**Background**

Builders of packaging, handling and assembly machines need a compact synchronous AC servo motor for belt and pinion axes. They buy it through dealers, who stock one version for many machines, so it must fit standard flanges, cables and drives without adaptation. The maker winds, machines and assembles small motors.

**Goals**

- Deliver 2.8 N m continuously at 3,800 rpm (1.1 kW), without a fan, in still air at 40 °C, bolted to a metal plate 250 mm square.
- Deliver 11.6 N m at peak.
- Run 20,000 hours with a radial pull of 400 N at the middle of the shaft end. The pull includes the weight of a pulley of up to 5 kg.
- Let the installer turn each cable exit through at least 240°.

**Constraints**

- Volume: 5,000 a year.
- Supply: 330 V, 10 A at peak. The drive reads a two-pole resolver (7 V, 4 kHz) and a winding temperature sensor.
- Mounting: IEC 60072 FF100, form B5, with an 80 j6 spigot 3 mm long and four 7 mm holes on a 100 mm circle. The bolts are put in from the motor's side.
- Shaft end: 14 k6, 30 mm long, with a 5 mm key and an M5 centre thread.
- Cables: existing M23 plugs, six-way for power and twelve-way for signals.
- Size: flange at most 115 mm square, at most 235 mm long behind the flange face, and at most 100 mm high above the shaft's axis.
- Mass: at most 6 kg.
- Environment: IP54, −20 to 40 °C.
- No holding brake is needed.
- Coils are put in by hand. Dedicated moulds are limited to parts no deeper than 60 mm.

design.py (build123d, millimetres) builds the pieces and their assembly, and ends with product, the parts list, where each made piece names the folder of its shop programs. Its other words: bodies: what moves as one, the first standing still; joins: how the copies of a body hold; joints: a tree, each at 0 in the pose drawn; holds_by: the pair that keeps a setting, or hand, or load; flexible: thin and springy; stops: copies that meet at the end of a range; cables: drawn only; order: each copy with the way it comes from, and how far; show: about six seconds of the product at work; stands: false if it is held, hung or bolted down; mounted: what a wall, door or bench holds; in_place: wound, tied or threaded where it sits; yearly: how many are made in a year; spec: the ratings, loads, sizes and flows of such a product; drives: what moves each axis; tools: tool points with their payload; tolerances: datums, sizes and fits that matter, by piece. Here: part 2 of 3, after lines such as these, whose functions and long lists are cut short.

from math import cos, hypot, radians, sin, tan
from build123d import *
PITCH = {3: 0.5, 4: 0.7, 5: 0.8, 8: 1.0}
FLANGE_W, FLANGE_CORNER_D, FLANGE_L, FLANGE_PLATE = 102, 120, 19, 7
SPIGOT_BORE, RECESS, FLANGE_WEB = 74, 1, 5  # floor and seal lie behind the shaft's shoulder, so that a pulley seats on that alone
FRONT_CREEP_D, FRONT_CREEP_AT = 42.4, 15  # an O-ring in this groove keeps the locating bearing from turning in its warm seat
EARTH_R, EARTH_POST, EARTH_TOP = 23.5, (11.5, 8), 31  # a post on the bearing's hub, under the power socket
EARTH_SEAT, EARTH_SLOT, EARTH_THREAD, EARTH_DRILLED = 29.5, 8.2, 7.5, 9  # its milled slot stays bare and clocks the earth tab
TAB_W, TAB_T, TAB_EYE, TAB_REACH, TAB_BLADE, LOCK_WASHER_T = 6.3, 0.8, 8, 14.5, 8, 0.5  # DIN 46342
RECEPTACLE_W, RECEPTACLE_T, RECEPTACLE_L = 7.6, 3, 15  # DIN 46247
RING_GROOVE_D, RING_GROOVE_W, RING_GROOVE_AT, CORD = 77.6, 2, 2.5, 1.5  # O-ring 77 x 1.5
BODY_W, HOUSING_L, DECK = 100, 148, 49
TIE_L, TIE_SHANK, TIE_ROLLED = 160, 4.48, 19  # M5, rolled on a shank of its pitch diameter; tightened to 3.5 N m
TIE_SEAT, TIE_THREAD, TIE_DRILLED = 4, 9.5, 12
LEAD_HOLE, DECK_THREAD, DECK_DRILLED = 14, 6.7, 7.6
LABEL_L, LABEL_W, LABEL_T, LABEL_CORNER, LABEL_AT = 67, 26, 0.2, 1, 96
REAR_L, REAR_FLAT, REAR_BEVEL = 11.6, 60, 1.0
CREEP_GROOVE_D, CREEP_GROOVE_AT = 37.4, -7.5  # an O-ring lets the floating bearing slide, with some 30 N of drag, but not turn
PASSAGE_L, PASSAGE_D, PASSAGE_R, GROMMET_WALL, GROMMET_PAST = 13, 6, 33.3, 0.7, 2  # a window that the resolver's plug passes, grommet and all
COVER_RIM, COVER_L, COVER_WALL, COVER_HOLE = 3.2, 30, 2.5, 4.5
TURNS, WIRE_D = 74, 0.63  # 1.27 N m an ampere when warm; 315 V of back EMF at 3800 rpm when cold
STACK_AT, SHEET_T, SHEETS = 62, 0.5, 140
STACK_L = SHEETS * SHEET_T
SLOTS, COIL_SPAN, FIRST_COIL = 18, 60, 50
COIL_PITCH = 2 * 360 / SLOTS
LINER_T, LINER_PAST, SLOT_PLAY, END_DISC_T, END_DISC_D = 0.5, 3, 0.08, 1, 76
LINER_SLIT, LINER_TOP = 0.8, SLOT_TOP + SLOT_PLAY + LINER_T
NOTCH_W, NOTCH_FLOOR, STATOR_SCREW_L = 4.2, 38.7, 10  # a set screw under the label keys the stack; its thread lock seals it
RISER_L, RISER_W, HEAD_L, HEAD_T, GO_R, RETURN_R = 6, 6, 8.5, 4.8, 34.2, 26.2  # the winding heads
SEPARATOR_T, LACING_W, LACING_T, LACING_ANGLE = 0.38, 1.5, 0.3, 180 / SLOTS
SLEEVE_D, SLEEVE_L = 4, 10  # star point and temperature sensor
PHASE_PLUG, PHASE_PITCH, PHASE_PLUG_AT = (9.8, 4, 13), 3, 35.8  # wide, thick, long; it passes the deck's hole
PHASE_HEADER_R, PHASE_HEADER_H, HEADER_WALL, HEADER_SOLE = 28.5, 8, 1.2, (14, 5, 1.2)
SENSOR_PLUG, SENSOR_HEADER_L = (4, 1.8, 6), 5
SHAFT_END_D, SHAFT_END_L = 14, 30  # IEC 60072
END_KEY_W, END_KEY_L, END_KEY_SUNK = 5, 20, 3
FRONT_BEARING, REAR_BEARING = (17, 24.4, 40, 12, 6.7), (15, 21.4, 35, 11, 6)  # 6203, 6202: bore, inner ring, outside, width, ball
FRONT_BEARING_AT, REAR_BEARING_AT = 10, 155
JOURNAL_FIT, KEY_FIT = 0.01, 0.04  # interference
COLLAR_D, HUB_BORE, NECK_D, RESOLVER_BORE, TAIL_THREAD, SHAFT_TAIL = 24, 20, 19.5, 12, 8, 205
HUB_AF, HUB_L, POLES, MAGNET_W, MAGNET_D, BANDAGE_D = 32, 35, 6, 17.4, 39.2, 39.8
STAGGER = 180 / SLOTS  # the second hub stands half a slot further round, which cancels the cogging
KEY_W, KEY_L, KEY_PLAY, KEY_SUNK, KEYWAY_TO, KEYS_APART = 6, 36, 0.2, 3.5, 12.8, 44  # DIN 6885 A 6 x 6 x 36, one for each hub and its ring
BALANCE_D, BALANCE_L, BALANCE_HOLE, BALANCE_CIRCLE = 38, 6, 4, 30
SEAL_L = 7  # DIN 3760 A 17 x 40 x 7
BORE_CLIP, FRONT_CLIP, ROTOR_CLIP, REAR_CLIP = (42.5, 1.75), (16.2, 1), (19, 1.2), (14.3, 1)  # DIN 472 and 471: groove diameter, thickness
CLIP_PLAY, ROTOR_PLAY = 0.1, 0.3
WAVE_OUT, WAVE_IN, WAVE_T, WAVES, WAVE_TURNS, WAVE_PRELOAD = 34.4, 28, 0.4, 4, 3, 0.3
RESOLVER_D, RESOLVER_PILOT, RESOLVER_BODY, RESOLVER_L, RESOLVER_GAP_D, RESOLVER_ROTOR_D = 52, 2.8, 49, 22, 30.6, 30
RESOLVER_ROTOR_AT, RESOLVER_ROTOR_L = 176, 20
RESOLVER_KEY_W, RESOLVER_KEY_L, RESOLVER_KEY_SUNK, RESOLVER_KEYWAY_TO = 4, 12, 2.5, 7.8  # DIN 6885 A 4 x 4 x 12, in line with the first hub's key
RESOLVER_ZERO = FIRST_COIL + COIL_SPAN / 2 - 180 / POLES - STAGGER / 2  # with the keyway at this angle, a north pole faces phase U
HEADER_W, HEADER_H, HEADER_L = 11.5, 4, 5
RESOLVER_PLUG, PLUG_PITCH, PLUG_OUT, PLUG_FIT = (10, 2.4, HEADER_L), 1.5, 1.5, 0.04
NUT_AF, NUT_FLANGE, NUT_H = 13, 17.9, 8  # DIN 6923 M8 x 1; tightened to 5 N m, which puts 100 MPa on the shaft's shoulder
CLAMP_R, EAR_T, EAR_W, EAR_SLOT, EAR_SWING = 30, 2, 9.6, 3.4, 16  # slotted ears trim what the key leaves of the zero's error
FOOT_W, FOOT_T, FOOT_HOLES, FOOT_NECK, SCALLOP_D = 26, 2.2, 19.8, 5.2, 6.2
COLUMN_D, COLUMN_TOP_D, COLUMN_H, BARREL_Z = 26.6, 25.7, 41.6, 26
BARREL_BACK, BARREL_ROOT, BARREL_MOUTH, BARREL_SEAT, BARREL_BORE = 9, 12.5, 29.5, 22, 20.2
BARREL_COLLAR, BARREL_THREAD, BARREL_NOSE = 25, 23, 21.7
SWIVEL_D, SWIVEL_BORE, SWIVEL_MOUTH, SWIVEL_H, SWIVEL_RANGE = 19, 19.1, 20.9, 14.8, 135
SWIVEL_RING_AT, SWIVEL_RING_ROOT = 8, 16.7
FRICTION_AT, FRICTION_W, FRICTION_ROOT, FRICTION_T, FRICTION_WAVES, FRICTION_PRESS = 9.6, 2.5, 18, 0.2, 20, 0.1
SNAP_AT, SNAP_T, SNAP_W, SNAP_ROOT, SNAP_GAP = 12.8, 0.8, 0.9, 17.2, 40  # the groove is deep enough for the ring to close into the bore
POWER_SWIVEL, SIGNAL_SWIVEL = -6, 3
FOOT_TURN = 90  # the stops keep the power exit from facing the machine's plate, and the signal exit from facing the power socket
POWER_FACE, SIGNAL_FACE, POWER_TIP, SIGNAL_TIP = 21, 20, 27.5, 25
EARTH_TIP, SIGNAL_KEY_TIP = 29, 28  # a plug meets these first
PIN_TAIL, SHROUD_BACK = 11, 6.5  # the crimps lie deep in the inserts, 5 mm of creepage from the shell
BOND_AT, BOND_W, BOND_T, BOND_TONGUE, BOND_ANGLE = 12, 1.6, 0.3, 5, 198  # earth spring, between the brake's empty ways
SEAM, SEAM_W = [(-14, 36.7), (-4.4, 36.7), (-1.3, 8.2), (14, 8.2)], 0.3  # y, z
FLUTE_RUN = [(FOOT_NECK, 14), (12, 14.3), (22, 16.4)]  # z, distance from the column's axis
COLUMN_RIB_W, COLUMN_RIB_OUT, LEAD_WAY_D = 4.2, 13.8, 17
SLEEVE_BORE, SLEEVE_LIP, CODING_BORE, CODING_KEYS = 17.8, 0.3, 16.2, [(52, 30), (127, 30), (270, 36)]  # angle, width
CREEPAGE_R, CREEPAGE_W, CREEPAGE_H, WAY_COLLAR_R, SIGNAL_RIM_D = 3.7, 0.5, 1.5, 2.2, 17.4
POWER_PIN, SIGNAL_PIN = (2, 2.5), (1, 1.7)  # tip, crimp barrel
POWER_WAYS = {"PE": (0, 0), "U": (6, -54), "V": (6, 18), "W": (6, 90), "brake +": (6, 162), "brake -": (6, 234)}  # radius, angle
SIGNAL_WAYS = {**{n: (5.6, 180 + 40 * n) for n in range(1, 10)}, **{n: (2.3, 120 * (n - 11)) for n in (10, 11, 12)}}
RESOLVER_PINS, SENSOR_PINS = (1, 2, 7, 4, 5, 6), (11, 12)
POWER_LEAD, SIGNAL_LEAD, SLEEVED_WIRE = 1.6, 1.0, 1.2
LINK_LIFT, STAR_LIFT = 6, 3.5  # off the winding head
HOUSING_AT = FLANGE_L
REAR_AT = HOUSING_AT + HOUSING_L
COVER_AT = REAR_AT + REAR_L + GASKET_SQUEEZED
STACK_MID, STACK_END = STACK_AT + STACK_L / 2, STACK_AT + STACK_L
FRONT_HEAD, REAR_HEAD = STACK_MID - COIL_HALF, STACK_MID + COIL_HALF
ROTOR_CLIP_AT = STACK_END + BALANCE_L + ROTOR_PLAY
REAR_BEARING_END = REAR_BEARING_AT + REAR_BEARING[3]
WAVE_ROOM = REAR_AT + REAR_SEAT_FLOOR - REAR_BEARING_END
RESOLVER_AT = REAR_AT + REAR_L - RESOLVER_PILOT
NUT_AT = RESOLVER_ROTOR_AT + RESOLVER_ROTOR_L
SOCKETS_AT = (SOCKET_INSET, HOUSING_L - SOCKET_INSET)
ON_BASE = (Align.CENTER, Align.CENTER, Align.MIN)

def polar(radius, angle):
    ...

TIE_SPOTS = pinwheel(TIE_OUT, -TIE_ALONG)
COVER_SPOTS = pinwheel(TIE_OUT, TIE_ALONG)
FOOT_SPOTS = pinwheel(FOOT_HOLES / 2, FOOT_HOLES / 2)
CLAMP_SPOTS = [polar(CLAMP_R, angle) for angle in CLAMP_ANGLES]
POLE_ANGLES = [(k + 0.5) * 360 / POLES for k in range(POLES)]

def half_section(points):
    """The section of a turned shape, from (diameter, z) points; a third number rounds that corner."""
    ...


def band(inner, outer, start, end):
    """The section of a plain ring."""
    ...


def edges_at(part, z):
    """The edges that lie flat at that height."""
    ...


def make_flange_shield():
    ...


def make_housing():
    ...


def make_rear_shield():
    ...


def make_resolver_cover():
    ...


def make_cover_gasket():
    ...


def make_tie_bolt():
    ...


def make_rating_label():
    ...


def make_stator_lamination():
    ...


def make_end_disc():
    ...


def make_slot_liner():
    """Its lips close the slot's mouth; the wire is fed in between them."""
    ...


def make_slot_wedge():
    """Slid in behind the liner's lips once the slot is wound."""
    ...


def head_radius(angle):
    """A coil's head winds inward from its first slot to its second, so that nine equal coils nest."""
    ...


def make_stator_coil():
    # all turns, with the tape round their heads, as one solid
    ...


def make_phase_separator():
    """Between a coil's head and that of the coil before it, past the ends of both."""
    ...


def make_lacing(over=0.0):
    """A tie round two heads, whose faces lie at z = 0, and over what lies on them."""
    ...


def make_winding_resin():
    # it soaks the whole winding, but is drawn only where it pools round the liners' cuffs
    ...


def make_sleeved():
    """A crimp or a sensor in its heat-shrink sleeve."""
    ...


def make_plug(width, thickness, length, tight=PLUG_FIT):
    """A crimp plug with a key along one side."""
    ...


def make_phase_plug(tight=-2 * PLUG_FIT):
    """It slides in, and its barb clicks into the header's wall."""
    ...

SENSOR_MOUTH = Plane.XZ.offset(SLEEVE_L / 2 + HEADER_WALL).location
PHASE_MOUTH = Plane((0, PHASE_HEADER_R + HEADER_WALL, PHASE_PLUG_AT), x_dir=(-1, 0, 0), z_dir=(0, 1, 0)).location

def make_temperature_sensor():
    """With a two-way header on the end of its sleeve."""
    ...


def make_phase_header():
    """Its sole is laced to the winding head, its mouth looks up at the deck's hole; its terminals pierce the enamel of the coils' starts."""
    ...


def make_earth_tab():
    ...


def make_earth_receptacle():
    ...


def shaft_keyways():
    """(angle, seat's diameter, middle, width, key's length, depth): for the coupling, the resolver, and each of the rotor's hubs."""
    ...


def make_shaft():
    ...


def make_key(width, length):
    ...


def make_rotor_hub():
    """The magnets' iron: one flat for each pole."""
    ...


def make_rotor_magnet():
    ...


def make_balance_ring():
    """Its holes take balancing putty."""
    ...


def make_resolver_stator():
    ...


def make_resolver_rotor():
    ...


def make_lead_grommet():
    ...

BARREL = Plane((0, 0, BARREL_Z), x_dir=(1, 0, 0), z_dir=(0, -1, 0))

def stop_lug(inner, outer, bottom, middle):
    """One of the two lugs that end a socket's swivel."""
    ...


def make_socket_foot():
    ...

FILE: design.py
def make_snap_ring():
    with BuildPart() as ring:
        revolve(band(SWIVEL_D - SNAP_W, SWIVEL_D + SNAP_W, 0, SNAP_T), Axis.Z, 360 - SNAP_GAP)
    return ring.part


def make_friction_ring():
    """A slit, corrugated tolerance ring. Its waves press on the elbow's bare bore: they hold the head with 2 N m, and earth it."""
    root, crest = FRICTION_ROOT / 2, SWIVEL_BORE / 2 + FRICTION_PRESS - FRICTION_T
    waves = [((root, root, crest, crest)[k % 4], k * 90 / FRICTION_WAVES) for k in range(4 * FRICTION_WAVES - 2)]
    with BuildPart() as ring:
        with BuildSketch():
            Polygon(*[polar(r + FRICTION_T, a) for r, a in waves], *[polar(r, a) for r, a in waves[::-1]], align=None)
        extrude(amount=FRICTION_W)
    return ring.part


def column_seam():
    """The joint between the column and its lid: across the front, down both sides and round the back."""
    with BuildPart() as seam:
        with BuildSketch(Plane.YZ):
            with BuildLine():
                FilletPolyline(*SEAM, radius=4)
                offset(amount=SEAM_W / 2)
            make_face()
        extrude(amount=COLUMN_D, both=True)
        revolve(half_section([(COLUMN_D - 0.6, FOOT_NECK), (COLUMN_D + 0.1, FOOT_NECK), (COLUMN_TOP_D + 0.1, COLUMN_H), (COLUMN_TOP_D - 0.6, COLUMN_H)]),
                Axis.Z, mode=Mode.INTERSECT)
    return seam.part


def make_socket_elbow():
    with BuildPart() as elbow:
        revolve(half_section([(0, FOOT_NECK), (COLUMN_D - 0.6, FOOT_NECK), (COLUMN_D, FOOT_NECK + 0.3), (COLUMN_TOP_D, COLUMN_H - 0.3),
                              (COLUMN_TOP_D - 0.6, COLUMN_H), (0, COLUMN_H)]), Axis.Z)
        add(column_seam(), mode=Mode.SUBTRACT)
        # flutes over the screws, which run out upward
        for angle in range(45, 360, 90):
            for z, out in FLUTE_RUN:
                with BuildSketch(Plane.XY.offset(z)):
                    with Locations(polar(out, angle)):
                        Circle(SCALLOP_D / 2)
            loft(mode=Mode.SUBTRACT)
        # the barrel's boss and the rib under it
        with BuildSketch(BARREL):
            Circle(BARREL_COLLAR / 2 - 0.3)
        extrude(amount=BARREL_ROOT)
        with Locations((0, 1 - COLUMN_RIB_OUT, FOOT_NECK + 0.3)):
            Box(COLUMN_RIB_W, 2, BARREL_Z - FOOT_NECK, align=ON_BASE)
        with BuildSketch(BARREL.offset(BARREL_ROOT)):
            Circle(BARREL_COLLAR / 2)
        extrude(amount=3, mode=Mode.SUBTRACT)
        with BuildSketch(BARREL.offset(BARREL_BACK)):
            Circle(BARREL_SEAT / 2)
        extrude(amount=BARREL_ROOT, mode=Mode.SUBTRACT)
        # the way of the leads, and the swivel's seat
        with BuildSketch(BARREL):
            Circle(LEAD_WAY_D / 2)
        extrude(amount=BARREL_ROOT, mode=Mode.SUBTRACT)
        revolve(half_section([(0, FOOT_NECK), (SWIVEL_MOUTH, FOOT_NECK), (SWIVEL_BORE, SWIVEL_RING_AT - 1), (SWIVEL_BORE, COLUMN_H - 3), (0, COLUMN_H - 3)]),
                Axis.Z, mode=Mode.SUBTRACT)
        revolve(band(0, SWIVEL_BORE + SNAP_W + 0.1, SNAP_AT - 0.05, SNAP_AT + SNAP_T + CLIP_PLAY), Axis.Z, mode=Mode.SUBTRACT)
        add(stop_lug(LEAD_HOLE + 1, SWIVEL_BORE + 1, SWIVEL_H + 0.2, 90))
    return elbow.part


def make_socket_barrel():
    """M23 x 1, with the coding mark on its collar."""
    with BuildPart() as barrel:
        revolve(half_section([(BARREL_BORE, BARREL_BACK), (BARREL_SEAT, BARREL_BACK), (BARREL_SEAT, BARREL_ROOT), (BARREL_COLLAR, BARREL_ROOT),
                              (BARREL_COLLAR, BARREL_ROOT + 1.8), (BARREL_COLLAR - 1.2, BARREL_ROOT + 2.2), (BARREL_COLLAR - 1.2, BARREL_ROOT + 5),
                              (BARREL_NOSE, BARREL_ROOT + 5), (BARREL_NOSE, BARREL_ROOT + 6), (BARREL_THREAD, BARREL_ROOT + 6.5),
                              (BARREL_THREAD, BARREL_MOUTH - 4), (BARREL_NOSE, BARREL_MOUTH - 3.4), (BARREL_NOSE, BARREL_MOUTH - 0.2),
                              (BARREL_NOSE - 0.4, BARREL_MOUTH), (BARREL_BORE, BARREL_MOUTH)]), Axis.Z)
        with Locations((0, BARREL_COLLAR / 2, BARREL_ROOT + 0.6)):
            Cylinder(1.1, 1.1, align=ON_BASE)
    return barrel.part


def insert_shroud():
    """An insert's back, which reaches into the elbow and covers the crimps."""
    return [(0, SHROUD_BACK), (LEAD_WAY_D - 0.2, SHROUD_BACK), (LEAD_WAY_D - 0.2, BARREL_BACK), (BARREL_BORE, BARREL_BACK)]


def make_earth_spring():
    """Its eye grips the earth contact, and its tongue presses on the barrel's bore."""
    reach = BARREL_BORE / 2 + BOND_T / 2
    with BuildPart() as spring:
        with BuildSketch(Plane.XY.offset(BOND_AT)):
            Circle(POWER_PIN[1] / 2 + BOND_W / 2)
            Rectangle(reach, BOND_W, align=(Align.MIN, Align.CENTER))
            Circle(POWER_PIN[1] / 2, mode=Mode.SUBTRACT)
        extrude(amount=BOND_T)
        with Locations((reach - BOND_T / 2, 0, BOND_AT)):
            Box(BOND_T, BOND_W, BOND_TONGUE, align=ON_BASE)
    return spring.part


def make_power_insert():
    ways = [polar(*way) for way in POWER_WAYS.values()]
    with BuildPart() as insert:
        revolve(half_section([*insert_shroud(), (BARREL_BORE, BARREL_MOUTH), (BARREL_BORE + 0.6, BARREL_MOUTH),
                              (BARREL_BORE + 0.6, BARREL_MOUTH + SLEEVE_LIP), (SLEEVE_BORE, BARREL_MOUTH + SLEEVE_LIP), (SLEEVE_BORE, POWER_FACE), (0, POWER_FACE)]), Axis.Z)
        # three coding keys
        for middle, width in CODING_KEYS:
            revolve(band(CODING_BORE, SLEEVE_BORE + 0.2, POWER_FACE, BARREL_MOUTH + SLEEVE_LIP).rotate(Axis.Z, middle - width / 2), Axis.Z, width)
        # creepage ribs and a collar round each way
        with BuildSketch(Plane.XY.offset(POWER_FACE)):
            Circle(CREEPAGE_R)
            Circle(CREEPAGE_R - CREEPAGE_W, mode=Mode.SUBTRACT)
            with PolarLocations(1.4 * CREEPAGE_R, 5, start_angle=-90):
                Rectangle(CREEPAGE_R, CREEPAGE_W)
        extrude(amount=CREEPAGE_H)
        with BuildSketch(Plane.XY.offset(POWER_FACE)):
            with Locations(*ways):
                Circle(WAY_COLLAR_R)
                Circle(WAY_COLLAR_R - CREEPAGE_W, mode=Mode.SUBTRACT)
        extrude(amount=1)
        with Locations(*ways):
            Hole(POWER_PIN[1] / 2)
        add(make_earth_spring(), rotation=(0, 0, BOND_ANGLE), mode=Mode.SUBTRACT)
    return insert.part


def make_signal_insert():
    with BuildPart() as insert:
        revolve(half_section([*insert_shroud(), (BARREL_BORE, SIGNAL_FACE - 2), (SIGNAL_RIM_D, SIGNAL_FACE - 2), (SIGNAL_RIM_D, SIGNAL_FACE + 1),
                              (CODING_BORE, SIGNAL_FACE + 1), (CODING_BORE, SIGNAL_FACE), (0, SIGNAL_FACE)]), Axis.Z)
        with Locations((1 - BARREL_BORE / 2, 0, SIGNAL_FACE - 2)):
            Box(1.6, 2, SIGNAL_KEY_TIP - SIGNAL_FACE + 2, align=ON_BASE)  # coding key
        with Locations((*polar(*SIGNAL_WAYS[9]), SIGNAL_FACE)):
            Cylinder(WAY_COLLAR_R - 0.2, 0.5, align=ON_BASE)  # the collar of the way beside it
        with Locations(*[polar(*way) for way in SIGNAL_WAYS.values()]):
            Hole(SIGNAL_PIN[1] / 2)
    return insert.part


def make_contact(d, body, face, tip):
    """A crimp pin: its barrel lies in the insert, its round tip stands free."""
    with BuildPart() as pin:
        revolve(half_section([(0, PIN_TAIL), (body, PIN_TAIL), (body, face), (d, face + 0.5), (d, tip), (0, tip)]), Axis.Z)
        fillet(edges_at(pin, tip), 0.4 * d)
    return pin.part


# ---------------------------------------------------------------- Standard parts


def make_ring(inner, outer, length, edge=0.0):
    with BuildPart() as ring:
        revolve(band(inner, outer, 0, length), Axis.Z)
        if edge:
            chamfer(ring.edges().filter_by(GeomType.CIRCLE), edge)
    return ring.part


def make_inner_ring(bearing):
    bore, land, outside, width, ball = bearing
    with BuildPart() as ring:
        add(make_ring(bore, land, width, 0.5))
        with Locations((0, 0, width / 2)):
            Torus((bore + outside) / 4, ball / 2 + 0.04, mode=Mode.SUBTRACT)
    return ring.part


def make_outer_ring(bearing):
    """With its two shields, the cage and eight balls."""
    bore, land, outside, width, ball = bearing
    inside, pitch = bore + outside - land, (bore + outside) / 2
    with BuildPart() as ring:
        add(make_ring(inside, outside, width, 0.5))
        for z in (0.6, width - 1):
            revolve(band(land + 0.2, inside, z, z + 0.4), Axis.Z)
        revolve(band(pitch - 2, pitch + 2, width / 2 - 0.5, width / 2 + 0.5), Axis.Z)
        with Locations((0, 0, width / 2)):
            with PolarLocations(pitch / 2, 8, start_angle=22.5):
                Sphere(ball / 2, rotation=(0, 0, 180))
    return ring.part


def make_o_ring(bore):
    with BuildPart() as ring:
        Torus((bore + CORD) / 2, CORD / 2)
    return ring.part


def make_shaft_seal():
    shaft, seat = FRONT_BEARING[0], FRONT_BEARING[2]
    with BuildPart() as seal:
        revolve(half_section([(shaft + 2, 0), (seat + 0.2, 0), (seat + 0.2, SEAL_L - 1), (seat - 0.8, SEAL_L), (seat - 4, SEAL_L), (seat - 4, 2), (shaft + 5, 2),
                              (shaft + 5, SEAL_L - 1), (shaft + 1.5, SEAL_L - 1), (shaft - 0.4, SEAL_L - 2), (shaft - 0.4, SEAL_L - 2.5), (shaft + 2, 2)]), Axis.Z)
    return seal.part


def make_circlip(size, width):
    """A width above zero stands out from a shaft's groove, one below zero in from a bore's."""
    groove, thickness = size
    eye = abs(width) * 0.55
    eyes = [(hand * (eye + 1), ((groove / 2 + 0.85 * width) ** 2 - (eye + 1) ** 2) ** 0.5) for hand in (1, -1)]
    with BuildPart() as clip:
        with BuildSketch():
            Circle(groove / 2 + max(width, 0))
            Circle(groove / 2 + min(width, 0), mode=Mode.SUBTRACT)
            Rectangle(3, groove, align=(Align.CENTER, Align.MIN), mode=Mode.SUBTRACT)
            with Locations(*eyes):
                Circle(eye)
                Circle(eye / 2, mode=Mode.SUBTRACT)
        extrude(amount=thickness)
    return clip.part


def make_wave_spring():
    """Three turns of four waves, crest to crest: 36 N a mm. It presses with 100 N (900 MPa) in its room of 5 mm."""
    # 7.8 high when free, but drawn as closed rings only a little higher than that room
    lap = WAVE_T / 4
    turn = (WAVE_ROOM + WAVE_PRELOAD - lap) / WAVE_TURNS
    with BuildPart() as flank:
        for phase in range(0, 181, 30):
            with BuildSketch(Plane.XZ.rotated((0, 0, phase / WAVES))):
                with Locations(((WAVE_OUT + WAVE_IN) / 4, WAVE_T / 2 + (turn + lap - WAVE_T) * (1 - cos(radians(phase))) / 2)):
                    Rectangle((WAVE_OUT - WAVE_IN) / 2, WAVE_T)
        loft()
        mirror(about=Plane.XZ)
    with BuildPart() as spring:
        for k in range(WAVE_TURNS):
            with Locations((0, 0, k * turn)):
                with PolarLocations(0, WAVES, start_angle=k * 180 / WAVES):
                    add(flank.part)
    return spring.part


def make_pan_screw(size, length, head, height):
    """ISO 7045."""
    with BuildPart() as screw:
        revolve(half_section([(0, -length), (0.76 * size, -length), (size, 0.12 * size - length), (size, 0), (head, 0), (head, height), (0, height)]), Axis.Z)
        fillet(edges_at(screw, height), height / 2)
        with BuildSketch(Plane.XY.offset(height)):
            Rectangle(head / 2, size / 4)
            Rectangle(size / 4, head / 2)
        extrude(amount=-0.6 * height, mode=Mode.SUBTRACT)
    return screw.part


def make_set_screw():
    """ISO 4026 M4."""
    with BuildPart() as screw:
        revolve(half_section([(0, -STATOR_SCREW_L), (2.5, -STATOR_SCREW_L), (4, 0.75 - STATOR_SCREW_L), (4, 0), (0, 0)]), Axis.Z)
        with BuildSketch():
            RegularPolygon(1, 6, major_radius=False)
        extrude(amount=-2.5, mode=Mode.SUBTRACT)
    return screw.part


def make_lock_washer():
    """DIN 6797 A 4.3, pressed flat."""
    with BuildPart() as washer:
        add(make_ring(4.3, 8, LOCK_WASHER_T))
        with PolarLocations(4, 8):
            Box(1.8, 1.2, 2, mode=Mode.SUBTRACT)
    return washer.part


def make_flange_nut():
    with BuildPart() as nut:
        with BuildSketch():
            RegularPolygon(NUT_AF / 2, 6, major_radius=False)
        extrude(amount=NUT_H)
        revolve(half_section([(0, 0), (NUT_FLANGE, 0), (NUT_FLANGE, NUT_H - 1.5), (NUT_AF - 0.2, NUT_H), (0, NUT_H)]), Axis.Z, mode=Mode.INTERSECT)
        revolve(half_section([(0, 0), (NUT_FLANGE, 0), (NUT_FLANGE, 1.2), (NUT_AF - 0.2, 2.2), (0, 2.2)]), Axis.Z)
        Hole(TAIL_THREAD / 2)
    return nut.part


# ---------------------------------------------------------------- Places in the product

AXIS_H = FLANGE_W / 2
MOTOR = Plane((0, 0, AXIS_H), x_dir=(0, 1, 0), z_dir=(1, 0, 0)).location
SOCKET_X = [HOUSING_AT + z for z in SOCKETS_AT]
FEET = [Pos(x, 0, AXIS_H + DECK) for x in SOCKET_X]
HEADS = [foot * Rot(0, 0, swivel) for foot, swivel in zip(FEET, (POWER_SWIVEL, SIGNAL_SWIVEL))]
POWER_MOUTH, SIGNAL_MOUTH = [head * BARREL.location for head in HEADS]
SLOT_ANGLES = [FIRST_COIL + k * 360 / SLOTS for k in range(SLOTS)]
COIL_ANGLES = SLOT_ANGLES[::2]  # U, V, W, three times round
MAGNETS = [(STACK_AT + (row + 0.5) * HUB_L, angle + row * STAGGER) for row in (0, 1) for angle in POLE_ANGLES]  # north and south outward in turn
PLUG_R, PLUG_AT = RESOLVER_BODY / 2 + HEADER_H / 2, RESOLVER_AT + RESOLVER_L - HEADER_L - PLUG_OUT


def on_axis(z, angle=0.0):
    return MOTOR * Pos(0, 0, z) * Rot(0, 0, angle)


def on_head(rear, coil, radius=head_radius(COIL_SPAN / 2)):
    """On the face of a winding head, at the tooth after that coil's first slot, where it lies outside the coil before it; z points away from the stack."""
    place = on_axis(REAR_HEAD if rear else FRONT_HEAD, COIL_ANGLES[coil] + LACING_ANGLE) * Pos(radius, 0, 0)
    return place * (Rot(0, 0, 180) if rear else Rot(180, 0, 0))


OUTPUT_KEY, RESOLVER_KEY, *ROTOR_KEYS = [on_axis(middle, angle) * Pos(d / 2 - depth, 0, 0) for angle, d, middle, _, _, depth in shaft_keyways()]
HUB_ANGLES = [keyway[0] for keyway in shaft_keyways()[2:]]
HEADER_TIE, STAR_TIE, SENSOR_TIE = (False, 1), (False, 6), (True, 8)  # rear head or front, coil
PLAIN_TIES = [(rear, coil) for rear in (False, True) for coil in range(len(COIL_ANGLES)) if (rear, coil) not in (HEADER_TIE, STAR_TIE, SENSOR_TIE)]
SPLICE = on_head(*STAR_TIE, head_radius(LACING_ANGLE)) * Pos(0, -SLEEVE_D / 2, SLEEVE_D / 2)
SENSOR = on_head(*SENSOR_TIE, head_radius(LACING_ANGLE + COIL_PITCH)) * Pos(0, 0, SLEEVE_D / 2)
EARTH = MOTOR * Pos(0, EARTH_R, EARTH_SEAT)
RECEPTACLE = EARTH * Pos(0, TAB_REACH - TAB_BLADE, LOCK_WASHER_T + TAB_T / 2) * Rot(-90, 0, 0)


# ---------------------------------------------------------------- Wiring


def point(place, x=0.0, y=0.0, z=0.0):
    return (place * Pos(x, y, z)).position


def around(radius, angle, z):
    return point(MOTOR, *polar(radius, angle), z)


def lead(d, colour, corners, head=None):
    """A wire along corners, each rounded to 3.5 diameters. From a socket's head it hangs free down through the swivel."""
    ways = [(b - a).normalized() for a, b in zip(corners, corners[1:])]
    spots = [(corners[0], ways[0])]
    for corner, before, after in zip(corners[1:], ways, ways[1:]):
        run = 3.5 * d * tan(radians(before.get_angle(after)) / 2)
        spots += [(corner - before * run, before), (corner + after * run, after)]
    spots.append((corners[-1], ways[-1]))
    through = [["frame", list(spot), list(way)] for spot, way in spots]
    if head:
        through[:3] = [[head, spot, way] for _, spot, way in through[:2]]
    return {"d": d, "finish": f"{colour} plastic", "through": through}


def out_of(mouth, way):
    """From a contact's tail back into the elbow."""
    return [point(mouth, *polar(*way), PIN_TAIL), point(mouth, *polar(*way), -1)]


def power_lead(way, colour, plug):
    """Down the column into the back of a plug."""
    return lead(POWER_LEAD, colour, [*out_of(POWER_MOUTH, POWER_WAYS[way]), point(plug, z=3), point(plug)], "power head")


def signal_lead(way, colour, x, y, level, rest):
    return lead(SIGNAL_LEAD, colour, [*out_of(SIGNAL_MOUTH, SIGNAL_WAYS[way]), point(FEET[1], x, y, level - DECK), *rest], "signal head")


def coil_start(k, lift=0.0):
    return around(GO_R, COIL_ANGLES[k], FRONT_HEAD - lift)


def coil_end(k, lift=0.0):
    return around(RETURN_R, COIL_ANGLES[k] + COIL_SPAN, FRONT_HEAD - lift)


def resolver_lead(k, colour):
    """The six leads pass the shield as a bundle of three by two, and fan out to the plug."""
    row, column = divmod(k, 3)
    across, level, way = 1.3 * (column - 1), PASSAGE_R + 1.3 * (row - 0.5), PLUG_PITCH * (2 * column + row - 2.5)
    rest = [point(MOTOR, across, level, REAR_AT + REAR_L), point(MOTOR, way, PLUG_R, PLUG_AT - 3), point(MOTOR, way, PLUG_R, PLUG_AT)]
    return signal_lead(RESOLVER_PINS[k], colour, 1.4 * row - 0.5, across, level, rest)


def start_lead(k):
    """The first coil of a phase, from its terminal in the header."""
    side, wide, thick = 1 - k, PHASE_PLUG[0] / 2 + HEADER_WALL, PHASE_PLUG[1] / 2 + HEADER_WALL
    if not side:
        return lead(SLEEVED_WIRE, "yellow", [point(MOTOR, 0, GO_R, PHASE_PLUG_AT + thick), coil_start(k)])
    out = [point(MOTOR, side * x, GO_R - 1, FRONT_HEAD - LINK_LIFT - 1) for x in (wide, 2 * wide)]
    return lead(SLEEVED_WIRE, "yellow", [*out, coil_start(k, LINK_LIFT + 1), coil_start(k)])


def link(k):
    """From one coil of a phase to the next."""
    arch = [coil_end(k, LINK_LIFT), around(31, COIL_ANGLES[k] + 90, FRONT_HEAD - LINK_LIFT), coil_start(k + 3, LINK_LIFT)]
    return lead(SLEEVED_WIRE, "yellow", [coil_end(k), *arch, coil_start(k + 3)])


def star_lead(k):
    """From the last coil of a phase back along the winding head into the crimp."""
    across, last = SLEEVED_WIRE * (k - 7), int(COIL_ANGLES[6] + COIL_SPAN) - 12
    along = [around(head_radius(COIL_SPAN / 2) + across, angle, FRONT_HEAD - STAR_LIFT) for angle in range(last + 40 * (k - 6), last - 1, -20)]
    return lead(SLEEVED_WIRE, "yellow", [coil_end(k), *along, *[point(SPLICE, across, -SLEEVE_L / 2 - out) for out in (3, 0)]])


WIRES = [
    *[power_lead(way, colour, MOTOR * PHASE_MOUTH * Pos(PHASE_PITCH * (k - 1), 0, PHASE_PLUG[2])) for k, (way, colour) in enumerate(zip("UVW", ("black", "brown", "grey")))],
    power_lead("PE", "green", RECEPTACLE * Pos(0, 0, RECEPTACLE_L)),
    *[start_lead(k) for k in range(3)], *[link(k) for k in range(6)], *[star_lead(k) for k in range(6, 9)],
    *[resolver_lead(k, colour) for k, colour in enumerate(("white", "orange", "blue", "red", "black", "yellow"))],
    *[signal_lead(way, colour, 1.4 * k - 0.5, 2.6, 33, [point(SENSOR * SENSOR_MOUTH, PLUG_PITCH * (k - 0.5), 0, SENSOR_PLUG[2] + out) for out in (3, 0)])
      for k, (way, colour) in enumerate(zip(SENSOR_PINS, ("brown", "white")))],
]


# ---------------------------------------------------------------- Assembly

if __name__ == "__main__":
    lamination, end_disc, liner, coil = make_stator_lamination(), make_end_disc(), make_slot_liner(), make_stator_coil()
    wedge, separator, resin, lacing, sleeve_tie = make_slot_wedge(), make_phase_separator(), make_winding_resin(), make_lacing(), make_lacing(SLEEVE_D)
    hub, magnet, balance_ring, rotor_key = make_rotor_hub(), make_rotor_magnet(), make_balance_ring(), make_key(KEY_W, KEY_L)
    foot, elbow, barrel = make_socket_foot(), make_socket_elbow(), make_socket_barrel()
    power_pin, signal_pin = make_contact(*POWER_PIN, POWER_FACE, POWER_TIP), make_contact(*SIGNAL_PIN, SIGNAL_FACE, SIGNAL_TIP)
    shield_ring, socket_ring, swivel_seal = make_o_ring(77), make_o_ring(16), make_o_ring((SWIVEL_RING_ROOT + SWIVEL_BORE) / 2 - CORD)
    snap_ring, friction_ring, lock_washer = make_snap_ring(), make_friction_ring(), make_lock_washer()
    tie_bolt, m4_screw, m3_screw = make_tie_bolt(), make_pan_screw(4, 10, 8, 3.1), make_pan_screw(3, 8, 5.6, 2.4)
    assembly = Compound(children=[
        on_axis(0) * make_flange_shield(),  # Flange shield-1
        on_axis(HOUSING_AT) * make_housing(),  # Housing-1
        on_axis(REAR_AT) * make_rear_shield(),  # Rear shield-1
        on_axis(REAR_AT + REAR_L) * make_cover_gasket(),  # Cover gasket-1
        on_axis(COVER_AT) * make_resolver_cover(),  # Resolver cover-1
        Pos(LABEL_AT, 0, AXIS_H + DECK) * make_rating_label(),  # Rating label-1
        on_axis(HOUSING_AT + RING_GROOVE_AT + RING_GROOVE_W / 2) * shield_ring,  # Shield O-ring-1
        on_axis(REAR_AT - RING_GROOVE_AT - RING_GROOVE_W / 2) * shield_ring,  # Shield O-ring-2
        *[MOTOR * Pos(x, y, REAR_AT + TIE_SEAT) * tie_bolt for x, y in TIE_SPOTS],  # Tie bolt
        *[MOTOR * Pos(x, y, COVER_AT + COVER_RIM) * m4_screw for x, y in COVER_SPOTS],  # Cover screw, thread lock
        *[on_axis(STACK_AT + k * SHEET_T, 90) * lamination for k in range(SHEETS)],  # Stator lamination
        *[on_axis(z, FIRST_COIL) * end_disc for z in (STACK_AT - END_DISC_T, STACK_END)],  # End disc
        *[on_axis(STACK_MID, angle) * liner for angle in SLOT_ANGLES],  # Slot liner
        *[on_axis(STACK_MID, angle) * coil for angle in COIL_ANGLES],  # Stator coil
        *[on_axis(STACK_MID, angle) * Plane.YZ.offset(LINER_TOP).location * wedge for angle in SLOT_ANGLES],  # Slot wedge
        *[on_axis(z, angle) * separator for z in (FRONT_HEAD, REAR_HEAD - HEAD_L) for angle in COIL_ANGLES],  # Phase separator
        *[on_head(*tie) * lacing for tie in PLAIN_TIES],  # Head lacing
        on_head(*HEADER_TIE) * make_lacing(HEADER_SOLE[2]),  # Header lacing-1
        *[on_head(*tie) * sleeve_tie for tie in (STAR_TIE, SENSOR_TIE)],  # Sleeve lacing
        *[on_axis(z, FIRST_COIL) * resin for z in (STACK_AT - LINER_PAST, STACK_END + END_DISC_T)],  # Winding resin
        Pos(STACK_MID, 0, AXIS_H + NOTCH_FLOOR + STATOR_SCREW_L) * make_set_screw(),  # Stator screw, thread lock-1
        SPLICE * make_sleeved(),  # Star point-1
        SENSOR * make_temperature_sensor(),  # Temperature sensor-1
        SENSOR * SENSOR_MOUTH * make_plug(*SENSOR_PLUG),  # Sensor plug-1
        MOTOR * make_phase_header(),  # Phase header-1
        MOTOR * PHASE_MOUTH * make_phase_plug(),  # Phase plug-1
        EARTH * Pos(0, 0, LOCK_WASHER_T) * make_earth_tab(),  # Earth tab-1
        *[EARTH * Pos(0, 0, z) * lock_washer for z in (0, LOCK_WASHER_T + TAB_T)],  # Toothed lock washer
        EARTH * Pos(0, 0, TAB_T + 2 * LOCK_WASHER_T) * make_pan_screw(4, 8, 8, 3.1),  # Earth screw-1
        RECEPTACLE * make_earth_receptacle(),  # Earth receptacle-1
        on_axis(0) * make_shaft(),  # Shaft-1
        *[place * rotor_key for place in ROTOR_KEYS],  # Rotor key
        OUTPUT_KEY * make_key(END_KEY_W, END_KEY_L),  # Output key-1
        RESOLVER_KEY * make_key(RESOLVER_KEY_W, RESOLVER_KEY_L),  # Resolver key-1
        *[on_axis(z, angle) * hub for z, angle in zip((STACK_AT, STACK_MID), HUB_ANGLES)],  # Rotor hub
        *[on_axis(z, angle) * magnet for z, angle in MAGNETS],  # Rotor magnet
        on_axis(STACK_AT) * make_ring(MAGNET_D, BANDAGE_D, STACK_L),  # Rotor bandage-1
        *[on_axis(z, angle) * balance_ring for z, angle in zip((STACK_AT - BALANCE_L, STACK_END), HUB_ANGLES)],  # Balance ring
        on_axis(ROTOR_CLIP_AT) * make_circlip(ROTOR_CLIP, 2.6),  # Rotor circlip-1
        on_axis(RECESS) * make_shaft_seal(),  # Shaft seal-1
        on_axis(FRONT_BEARING_AT) * make_inner_ring(FRONT_BEARING),  # Front bearing inner ring-1
        on_axis(FRONT_BEARING_AT) * make_outer_ring(FRONT_BEARING),  # Front bearing outer ring-1
        on_axis(FRONT_CREEP_AT + RING_GROOVE_W / 2) * make_o_ring(39.5),  # Front creep O-ring-1
        on_axis(FRONT_BEARING_AT - BORE_CLIP[1]) * make_circlip(BORE_CLIP, -3.9),  # Bore circlip-1
        on_axis(FRONT_BEARING_AT - FRONT_CLIP[1]) * make_circlip(FRONT_CLIP, 2.3),  # Front circlip-1
        on_axis(REAR_BEARING_AT) * make_inner_ring(REAR_BEARING),  # Rear bearing inner ring-1
        on_axis(REAR_BEARING_AT) * make_outer_ring(REAR_BEARING),  # Rear bearing outer ring-1
        on_axis(REAR_BEARING_END) * make_circlip(REAR_CLIP, 2.2),  # Rear circlip-1
        on_axis(REAR_BEARING_END - WAVE_PRELOAD / 2) * make_wave_spring(),  # Wave spring-1
        on_axis(REAR_AT + CREEP_GROOVE_AT + RING_GROOVE_W / 2) * make_o_ring(34.5),  # Creep O-ring-1
        on_axis(RESOLVER_AT) * make_resolver_stator(),  # Resolver stator-1
        on_axis(RESOLVER_ROTOR_AT) * make_resolver_rotor(),  # Resolver rotor-1
        on_axis(NUT_AT) * make_flange_nut(),  # Resolver nut, thread lock-1
        *[MOTOR * Pos(x, y, REAR_AT + REAR_L + EAR_T) * m3_screw for x, y in CLAMP_SPOTS],  # Resolver screw, thread lock
        MOTOR * Pos(0, PLUG_R, PLUG_AT) * make_plug(*RESOLVER_PLUG),  # Resolver plug-1
        MOTOR * Pos(0, PASSAGE_R, REAR_AT - GROMMET_PAST) * make_lead_grommet(),  # Lead grommet-1
        *[place * Rot(0, 0, FOOT_TURN) * foot for place in FEET],  # Socket foot
        *[place * Pos(0, 0, 0.4 * CORD) * socket_ring for place in FEET],  # Foot O-ring
        *[place * Pos(0, 0, SWIVEL_RING_AT) * swivel_seal for place in FEET],  # Swivel seal
        *[place * Pos(0, 0, FRICTION_AT) * friction_ring for place in FEET],  # Swivel friction ring
        *[place * Pos(0, 0, SNAP_AT) * snap_ring for place in FEET],  # Swivel snap ring

        *[place * Pos(x, y, FOOT_T) * m3_screw for place in FEET for x, y in FOOT_SPOTS],  # Socket screw, thread lock
        *[place * elbow for place in HEADS],  # Socket elbow
        POWER_MOUTH * barrel,  # Socket barrel-1
        SIGNAL_MOUTH * Rot(0, 0, 90) * barrel,  # Socket barrel-2
        POWER_MOUTH * make_power_insert(),  # Power insert-1
        SIGNAL_MOUTH * make_signal_insert(),  # Signal insert-1
        *[POWER_MOUTH * Pos(*polar(*POWER_WAYS[way])) * power_pin for way in "UVW"],  # Power contact
        POWER_MOUTH * make_contact(*POWER_PIN, POWER_FACE, EARTH_TIP),  # Earth contact-1
        POWER_MOUTH * Rot(0, 0, BOND_ANGLE) * make_earth_spring(),  # Earth spring-1
        *[SIGNAL_MOUTH * Pos(*polar(*SIGNAL_WAYS[way])) * signal_pin for way in RESOLVER_PINS + SENSOR_PINS],  # Signal contact
    ])


# ---------------------------------------------------------------- Product


def copies(name, last, first=1):
    return [f"{name}-{k}" for k in range(first, last + 1)]


def put(names, way, travel):
    return {"put": [names] if isinstance(names, str) else names, "from": way, "travel": travel}


FROM_FRONT, FROM_REAR, FROM_ABOVE = [-1, 0, 0], [1, 0, 0], [0, 0, 1]
PAINT = "#3a3b42 paint"
# A socket is sold whole; its screws go down the flutes while the head stands square, and then it is swivelled. Here foot and head go on in turn
SOCKET = "M23 angle socket with insert and crimp contacts"
SOCKET_FOOT = "swivel foot for M23 angle sockets, with seal, snap ring and 2 N m friction ring"
RESOLVER = f"frameless resolver, size 21, two-pole, 7 V 4 kHz, keyed, zero at {RESOLVER_ZERO:g} degrees"
LACING = f"polyester lacing tape {LACING_W} x {LACING_T}"
LAMINATIONS = copies("Stator lamination", SHEETS)
POWER_HEAD = ["Socket elbow-1", "Socket barrel-1", "Power insert-1", *copies("Power contact", 3), "Earth contact-1", "Earth spring-1"]
SIGNAL_HEAD = ["Socket elbow-2", "Socket barrel-2", "Signal insert-1", *copies("Signal contact", 8)]
JOURNALS = [[0, (bearing[0] + JOURNAL_FIT) / 2, z + bearing[3] / 2] for bearing, z in ((FRONT_BEARING, FRONT_BEARING_AT), (REAR_BEARING, REAR_BEARING_AT))]
COILS = copies("Stator coil", len(COIL_ANGLES))
LACED = [*zip(copies("Head lacing", len(PLAIN_TIES)), PLAIN_TIES), ("Header lacing-1", HEADER_TIE), ("Sleeve lacing-1", STAR_TIE), ("Sleeve lacing-2", SENSOR_TIE)]
SWIVELS = [("power", 1, POWER_SWIVEL - FOOT_TURN), ("signal", 2, SIGNAL_SWIVEL - FOOT_TURN)]  # from the middle of the travel

product = {
    "name": "Synchronous AC servo motor, frame 056, with resolver",
    "yearly": 5000,
    "pieces": {
        "Flange shield": {"folder": "flange_shield", "material": "aluminium A380", "finish": PAINT},
        "Housing": {"folder": "housing", "material": "aluminium 6063-T6", "finish": PAINT},
        "Rear shield": {"folder": "rear_shield", "material": "aluminium A380", "finish": PAINT},
        "Resolver cover": {"folder": "resolver_cover", "material": "aluminium A380", "finish": PAINT},
        "Cover gasket": {"folder": "cover_gasket", "material": "rubber NBR", "finish": "black rubber"},
        "Rating label": {"folder": "rating_label", "material": "PET", "finish": "#dcdcd8 plastic"},
        "Stator lamination": {"folder": "stator_lamination", "material": "electrical steel M400-50A", "finish": "steel"},
        "End disc": {"folder": "end_disc", "material": "PET", "finish": "#e8e0c8 plastic"},
        "Slot liner": {"folder": "slot_liner", "material": "PET", "finish": "#e8e0c8 plastic"},
        "Slot wedge": {"folder": "slot_wedge", "material": "PET", "finish": "#e8e0c8 plastic"},
        "Shaft": {"folder": "shaft", "material": "steel C45", "finish": "steel"},
        "Rotor hub": {"folder": "rotor_hub", "material": "free-cutting steel 11SMnPb30", "finish": "steel"},
        "Balance ring": {"folder": "balance_ring", "material": "aluminium 6061-T6", "finish": "aluminium"},
        "Tie bolt": {"folder": "tie_bolt", "material": "bolt steel 23MnB4", "finish": "blackened steel",
                     "threads": [{"male": True, "d": 5, "pitch": PITCH[5], "from": [0, 0, TIE_ROLLED - TIE_L], "to": [0, 0, -TIE_L]}]},
        # only wire, tape and resin are bought: the maker winds, lays, ties and pours them in place
        "Stator coil": {"bought": f"enamelled copper wire {WIRE_D} mm, class F, {TURNS} turns", "material": "copper", "finish": "copper", "grams": 53},
        "Phase separator": {"bought": f"aramid paper tape {HEAD_L} x {SEPARATOR_T}, class H", "finish": "#f0e6c0 plastic", "flexible": True, "grams": 0.1},
        **{name: {"bought": LACING, "material": "fabric", "finish": "white fabric", "grams": 0.02} for name in ("Head lacing", "Header lacing", "Sleeve lacing")},
        "Winding resin": {"bought": "polyester-imide impregnating resin, class H", "finish": "#b9812e plastic", "grams": 15},
        "Phase header": {"bought": "keyed header, 3-way, 600 V 10 A, with piercing terminals for enamelled wire", "material": "PA6-GF30 V0", "finish": "black plastic", "grams": 2},
        "Phase plug": {"bought": "keyed crimp plug, 3-way, 3 mm pitch, 600 V 10 A", "material": "PA6-GF30 V0", "finish": "white plastic", "grams": 1},
        "Sensor plug": {"bought": "keyed crimp plug, 2-way, 1.5 mm pitch", "material": "PA6-GF30", "finish": "white plastic", "grams": 0.1},
        "Star point": {"bought": "insulated closed-end crimp terminal 1.5 mm2", "material": "copper", "finish": "white plastic", "grams": 0.6},
        "Temperature sensor": {"bought": "temperature sensor KTY 83-110, sleeved, with keyed 2-way header", "finish": "black plastic", "grams": 0.4},
        "Rotor magnet": {"bought": f"NdFeB N38SH loaf magnet 34.5 x {MAGNET_W} x 3.6, half north and half south outward", "finish": "nickel", "grams": 13},
        "Rotor bandage": {"bought": "glass fibre banding tape 0.3 mm with epoxy resin", "finish": "#c9c48a plastic", "grams": 5},
        "Output key": {"bought": "parallel key DIN 6885 A 5x5x20", "material": "steel C45", "finish": "steel", "grams": 4},
        "Resolver key": {"bought": "parallel key DIN 6885 A 4x4x12", "material": "steel C45", "finish": "steel", "grams": 1.4},
        "Rotor key": {"bought": "parallel key DIN 6885 A 6x6x36", "material": "steel C45", "finish": "steel", "grams": 10},
        # balls and cage roll between the rings, but are drawn as one with the outer ring
        "Front bearing inner ring": {"bought": "deep groove ball bearing 6203-2Z C3", "material": "bearing steel 100Cr6", "finish": "steel", "grams": 19},
        "Front bearing outer ring": {"bought": "deep groove ball bearing 6203-2Z C3", "material": "bearing steel 100Cr6", "finish": "steel", "grams": 46},
        "Rear bearing inner ring": {"bought": "deep groove ball bearing 6202-2Z C3", "material": "bearing steel 100Cr6", "finish": "steel", "grams": 13},
        "Rear bearing outer ring": {"bought": "deep groove ball bearing 6202-2Z C3", "material": "bearing steel 100Cr6", "finish": "steel", "grams": 32},
        "Bore circlip": {"bought": "circlip DIN 472 40x1.75", "material": "spring steel", "finish": "blackened steel", "flexible": True, "grams": 5},
        "Front circlip": {"bought": "circlip DIN 471 17x1", "material": "spring steel", "finish": "blackened steel", "flexible": True, "grams": 1},
        "Rotor circlip": {"bought": "circlip DIN 471 20x1.2", "material": "spring steel", "finish": "blackened steel", "flexible": True, "grams": 1},
        "Rear circlip": {"bought": "circlip DIN 471 15x1", "material": "spring steel", "finish": "blackened steel", "flexible": True, "grams": 1},
        "Wave spring": {"bought": "crest-to-crest wave spring 34.4 x 28 x 0.4, 3 turns of 4 waves, free height 7.8, 100 N at 5", "material": "spring steel", "finish": "blackened steel",
                        "flexible": True, "grams": 3},
        "Shaft seal": {"bought": "radial shaft seal DIN 3760 A 17x40x7 FKM", "material": "rubber FKM", "finish": "black rubber", "grams": 9},
        "Shield O-ring": {"bought": "ORING 77x1.5", "material": "rubber FKM"},
        "Creep O-ring": {"bought": "ORING 34.5x1.5", "material": "rubber FKM"},
        "Front creep O-ring": {"bought": "ORING 39.5x1.5", "material": "rubber FKM"},
        "Foot O-ring": {"bought": "ORING 16x1.5", "material": "rubber FKM"},
        "Resolver stator": {"bought": RESOLVER, "finish": "steel", "grams": 150},
        "Resolver rotor": {"bought": RESOLVER, "finish": "steel", "grams": 75},
        "Resolver plug": {"bought": "keyed crimp plug, 6-way, 1.5 mm pitch", "material": "PA6", "finish": "white plastic", "grams": 1},
        "Lead grommet": {"bought": "oval silicone sleeve grommet for a 13 x 6 slot", "material": "silicone", "finish": "black rubber", "grams": 0.2},
        "Resolver nut, thread lock": {"bought": "flange nut DIN 6923 M8x1", "material": "bolt steel 23MnB4", "finish": "zinc steel", "grams": 7,
                                      "threads": [{"male": False, "d": TAIL_THREAD, "pitch": PITCH[TAIL_THREAD], "from": [0, 0, 0], "to": [0, 0, NUT_H]}]},
        "Stator screw, thread lock": {"bought": f"ISO4026 M4x{STATOR_SCREW_L}"},
        "Cover screw, thread lock": {"bought": "ISO7045 M4x10", "finish": PAINT},
        "Socket screw, thread lock": {"bought": "ISO7045 M3x8", "finish": PAINT},
        "Resolver screw, thread lock": {"bought": "ISO7045 M3x8"},
        "Earth screw": {"bought": "ISO7045 M4x8"},
        "Toothed lock washer": {"bought": "toothed lock washer DIN 6797 A 4.3", "material": "spring steel", "finish": "zinc steel", "grams": 0.1},
        "Earth tab": {"bought": "earth tab terminal DIN 46342, 6.3 x 0.8, with M4 eye", "material": "brass C260", "finish": "tin", "grams": 0.8},
        "Earth receptacle": {"bought": "locking crimp receptacle terminal DIN 46247, 6.3 x 0.8, 0.75 mm2", "material": "phosphor bronze", "finish": "tin", "grams": 0.8},
        "Socket foot": {"bought": SOCKET_FOOT, "material": "zinc", "finish": PAINT, "grams": 18},
        "Socket elbow": {"bought": SOCKET, "material": "zinc", "finish": PAINT, "grams": 55},
        "Socket barrel": {"bought": SOCKET, "material": "zinc", "finish": "nickel", "grams": 14},
        "Swivel snap ring": {"bought": SOCKET_FOOT, "material": "spring steel", "finish": "steel", "flexible": True, "grams": 0.4},
        "Swivel friction ring": {"bought": SOCKET_FOOT, "material": "stainless spring steel 301", "finish": "steel", "flexible": True, "grams": 0.3},
        "Swivel seal": {"bought": SOCKET_FOOT, "material": "rubber FKM", "finish": "black rubber", "grams": 0.2},
        "Power insert": {"bought": SOCKET, "material": "PA6-GF30 V0", "finish": "#2f8fd0 plastic", "grams": 5},
        "Signal insert": {"bought": SOCKET, "material": "PA6-GF30 V0", "finish": "black plastic", "grams": 4},
        "Power contact": {"bought": SOCKET, "material": "brass C360", "finish": "gold", "grams": 0.6},
        "Earth contact": {"bought": SOCKET, "material": "brass C360", "finish": "gold", "grams": 0.6},
        "Earth spring": {"bought": SOCKET, "material": "phosphor bronze", "finish": "tin", "flexible": True, "grams": 0.1},
        "Signal contact": {"bought": SOCKET, "material": "brass C360", "finish": "gold", "grams": 0.2},
    },
    "bodies": {
        "frame": ["Flange shield-1", "Housing-1", "Rear shield-1"],
        "rotor": ["Shaft-1", *copies("Rotor key", 2), "Output key-1", *copies("Rotor hub", 2), *copies("Rotor magnet", 2 * POLES), "Rotor bandage-1", *copies("Balance ring", 2),
                  "Front bearing inner ring-1", "Rear bearing inner ring-1", "Front circlip-1", "Rotor circlip-1", "Rear circlip-1",
                  "Resolver key-1", "Resolver rotor-1", "Resolver nut, thread lock-1"],
        "power head": POWER_HEAD,
        "signal head": SIGNAL_HEAD,
    },
    "joins": [
        # each sheet gets dots of anaerobic adhesive as it is stacked on a mandrel, and the stack cures in a press; the impregnating resin holds the winding
        *[[a, b, "glue"] for a, b in zip(["End disc-1", *LAMINATIONS], [*LAMINATIONS, "End disc-2"])],
        *[[sheet, "Housing-1", "press"] for sheet in LAMINATIONS],  # shrunk in as one stack, with the housing at 180 C
        *[[liner, "End disc-1", "glue"] for liner in copies("Slot liner", SLOTS)],
        *[[f"Stator coil-{k + 1}", f"Slot liner-{(2 * k + step) % SLOTS + 1}", "glue"] for k in range(SLOTS // 2) for step in (0, SLOTS // POLES)],
        *[[wedge, liner, "glue"] for wedge, liner in zip(copies("Slot wedge", SLOTS), copies("Slot liner", SLOTS))],
        *[[separator, coil, "glue"] for separator, coil in zip(copies("Phase separator", SLOTS), 2 * COILS)],
        *[[resin, disc, "glue"] for resin, disc in zip(copies("Winding resin", 2), copies("End disc", 2))],
        *[[tie, COILS[k], "tie"] for tie, (_, k) in LACED],
        ["Star point-1", COILS[STAR_TIE[1]], "glue"],
        ["Temperature sensor-1", COILS[SENSOR_TIE[1] - 1], "glue"],
        ["Phase header-1", COILS[HEADER_TIE[1] - 1], "glue"],
        ["Rating label-1", "Housing-1", "glue"],
        ["Output key-1", "Shaft-1", "press"],
        ["Shaft seal-1", "Flange shield-1", "press"],
        ["Phase plug-1", "Phase header-1", "snap"],
        # these three also click behind small bumps in their mates
        ["Resolver plug-1", "Resolver stator-1", "press"],
        ["Sensor plug-1", "Temperature sensor-1", "press"],
        ["Earth receptacle-1", "Earth tab-1", "press"],
        ["Lead grommet-1", "Rear shield-1", "press"],
        # each O-ring is only squeezed: it keeps its outer ring from turning, and lets the wave spring slide it
        ["Front creep O-ring-1", "Flange shield-1", "press"],
        ["Front creep O-ring-1", "Front bearing outer ring-1", "press"],
        ["Creep O-ring-1", "Rear shield-1", "press"],
        ["Creep O-ring-1", "Rear bearing outer ring-1", "press"],
        *[[f"{end} bearing inner ring-1", "Shaft-1", "press"] for end in ("Front", "Rear")],
        # the keys drive and clock hubs and rings, the circlip keeps them on, and retaining compound fills their play
        *[[name, "Shaft-1", "glue"] for name in (*copies("Rotor hub", 2), *copies("Balance ring", 2))],
        *[[f"Rotor magnet-{k + 1}", f"Rotor hub-{k // POLES + 1}", "glue"] for k in range(2 * POLES)],
        *[["Rotor bandage-1", magnet, "glue"] for magnet in copies("Rotor magnet", 2 * POLES)],
    ],
    "joints": [
        {"name": "shaft", "type": "hinge", "on": "frame", "moves": "rotor", "at": [FRONT_BEARING_AT, 0, AXIS_H], "axis": [1, 0, 0]},
        *[{"name": f"{name} swivel", "type": "hinge", "on": "frame", "moves": f"{name} head", "at": [SOCKET_X[n - 1], 0, AXIS_H + DECK + SWIVEL_RING_AT],
           "axis": [0, 0, 1], "range": [-SWIVEL_RANGE - now, SWIVEL_RANGE - now], "holds_by": [f"Swivel friction ring-{n}", f"Socket elbow-{n}"]} for name, n, now in SWIVELS],
    ],
    "stops": [{"joint": f"{name} swivel", "at": end - now, "between": [f"Socket elbow-{n}", f"Socket foot-{n}"]}
              for name, n, now in SWIVELS for end in (-SWIVEL_RANGE, SWIVEL_RANGE)],
    "drives": [{"joint": "shaft", "by": ["Stator coil-1", "Rotor magnet-1"], "rated": 2.8, "peak": 11.6, "speed": 3800 * 6, "brake": False}],
    "tools": [{"on": "Shaft-1", "at": [-SHAFT_END_L / 2, 0, AXIS_H], "payload_kg": 5}],
    # Inverter, fuses, contactor and stop button stand in the cabinet; their cables end at the two sockets.
    # Power socket: 3 x 330 V, 2.3 A rated, 10 A peak; ETFE leads of 0.75 mm2 from U, V, W to the phase plug, whose header feeds coils 1, 2, 3.
    # Earth: PE to receptacle, tab and flange shield, and over its bare seat to housing and stack. The earth spring bonds the power socket's shell
    # to the PE pin, and friction rings and bare feet bond both sockets to the housing.
    # Winding: U = coils 1, 4, 7; V = 2, 5, 8; W = 3, 6, 9; six sleeved links, and three ends in the star point. The brake's two ways are empty.
    # Signal socket: 7 V 4 kHz 50 mA on 1 and 2 to the resolver, cosine back on 4 and 5, sine on 6 and 7; 1 mA on 11 and 12 to the temperature sensor.
    # Each socket comes as a finished harness, whose plugs pass the deck's hole. Its leads have 40 mm of slack, which folds into the column and isn't drawn
    "cables": WIRES,
    "order": [
        {"group": "stator", "steps": [
            {"put": ["End disc-1"]},
            *[put(sheet, FROM_REAR, 5) for sheet in (*LAMINATIONS, "End disc-2")],
            put(copies("Slot liner", SLOTS), FROM_REAR, 80),
            *[{"put": [name], "in_place": "wound"} for name in COILS],
            put(copies("Slot wedge", SLOTS), FROM_REAR, 95),
            put(copies("Phase separator", SLOTS // 2), FROM_FRONT, 10),
            put(copies("Phase separator", SLOTS, SLOTS // 2 + 1), FROM_REAR, 10),
            put(["Star point-1", "Phase header-1"], FROM_FRONT, 10),
            put("Temperature sensor-1", FROM_REAR, 10),
            {"put": [tie for tie, _ in LACED], "in_place": "tied"},
            {"put": copies("Winding resin", 2), "in_place": "poured"},
        ]},
        {"group": "wound housing", "steps": [{"put": ["Housing-1"]}, put("@stator", FROM_REAR, 135), put("Stator screw, thread lock-1", FROM_ABOVE, 15)]},
        {"group": "rotor", "steps": [
            {"put": ["Shaft-1"]},
            put("Rotor key-1", [0, *polar(1, HUB_ANGLES[0])], 10),
            put("Balance ring-1", FROM_REAR, 155),
            put("Rotor hub-1", FROM_REAR, 150),
            put("Rotor key-2", [0, *polar(1, HUB_ANGLES[1])], 10),
            put("Rotor hub-2", FROM_REAR, 115),
            put("Balance ring-2", FROM_REAR, 80),
            put("Rotor circlip-1", FROM_REAR, 70),
            *[put(f"Rotor magnet-{n}", [0, *polar(1, angle)], 10) for n, (_, angle) in enumerate(MAGNETS, 1)],
            {"put": ["Rotor bandage-1"], "in_place": "wound"},
            put(["Rear bearing inner ring-1", "Rear bearing outer ring-1"], FROM_REAR, 55),
            put("Rear circlip-1", FROM_REAR, 45),
            put("Resolver key-1", [0, 1, 0], 10),
        ]},
        {"put": ["Flange shield-1"]},
        put("Front creep O-ring-1", FROM_FRONT, 25),
        put(["Front bearing inner ring-1", "Front bearing outer ring-1"], FROM_FRONT, 30),
        put("Bore circlip-1", FROM_FRONT, 20),
        put("Toothed lock washer-1", FROM_REAR, 15),
        put("Earth tab-1", FROM_REAR, 15),
        put("Toothed lock washer-2", FROM_REAR, 15),
        put("Earth screw-1", FROM_REAR, 20),
        put("Shield O-ring-1", FROM_REAR, 15),
        put("@rotor", FROM_REAR, 70),
        put("Front circlip-1", FROM_FRONT, 45),
        put("Shaft seal-1", FROM_FRONT, 45),
        put("@wound housing", FROM_REAR, 195),
        # the power harness plugs straight down through the deck's hole; the signal harness goes in while the housing's rear end is open
        put("Earth receptacle-1", FROM_ABOVE, 25),
        put("Phase plug-1", FROM_ABOVE, 25),
        put(copies("Foot O-ring", 2), FROM_ABOVE, 10),
        *[put([f"Socket foot-{n}", f"Swivel seal-{n}", f"Swivel friction ring-{n}", f"Swivel snap ring-{n}"], FROM_ABOVE, 10) for n in (1, 2)],
        put(copies("Socket screw, thread lock", 8), FROM_ABOVE, 25),
        put(POWER_HEAD, FROM_ABOVE, 15),
        put(SIGNAL_HEAD, FROM_ABOVE, 15),
        {"put": ["Sensor plug-1"], "path": [[0, *polar(SENSOR_HEADER_L, COIL_ANGLES[SENSOR_TIE[1]] + LACING_ANGLE + 90)], [60, 0, 0]]},
        {"group": "rear end", "steps": [
            {"put": ["Rear shield-1"]},
            put("Lead grommet-1", FROM_REAR, 18),
            put("Shield O-ring-2", FROM_FRONT, 15),
            put("Wave spring-1", FROM_FRONT, 25),
            put("Creep O-ring-1", FROM_FRONT, 12),
        ]},
        put("@rear end", FROM_REAR, 55),  # the resolver's plug is handed through its window on the way, and comes back through it for a bearing change
        put(copies("Tie bolt", 4), FROM_REAR, 175),
        put(["Resolver stator-1", "Resolver rotor-1"], FROM_REAR, 35),
        put("Resolver nut, thread lock-1", FROM_REAR, 15),
        put(copies("Resolver screw, thread lock", 3), FROM_REAR, 35),
        {"put": ["Resolver plug-1"], "path": [[-5, 0, 0], [0, 0, 30]]},
        put("Cover gasket-1", FROM_REAR, 35),
        put("Resolver cover-1", FROM_REAR, 35),
        put(copies("Cover screw, thread lock", 4), FROM_REAR, 20),
        put("Rating label-1", FROM_ABOVE, 10),
        put("Output key-1", [0, 1, 0], 10),
    ],
    "show": [
        {"move": {"shaft": 90}, "seconds": 0.6},
        {"move": {"shaft": 180}, "seconds": 0.6},
        {"move": {"shaft": 1440}, "seconds": 2.8, "steady": True},
        {"move": {"shaft": 0}, "seconds": 2},
    ],
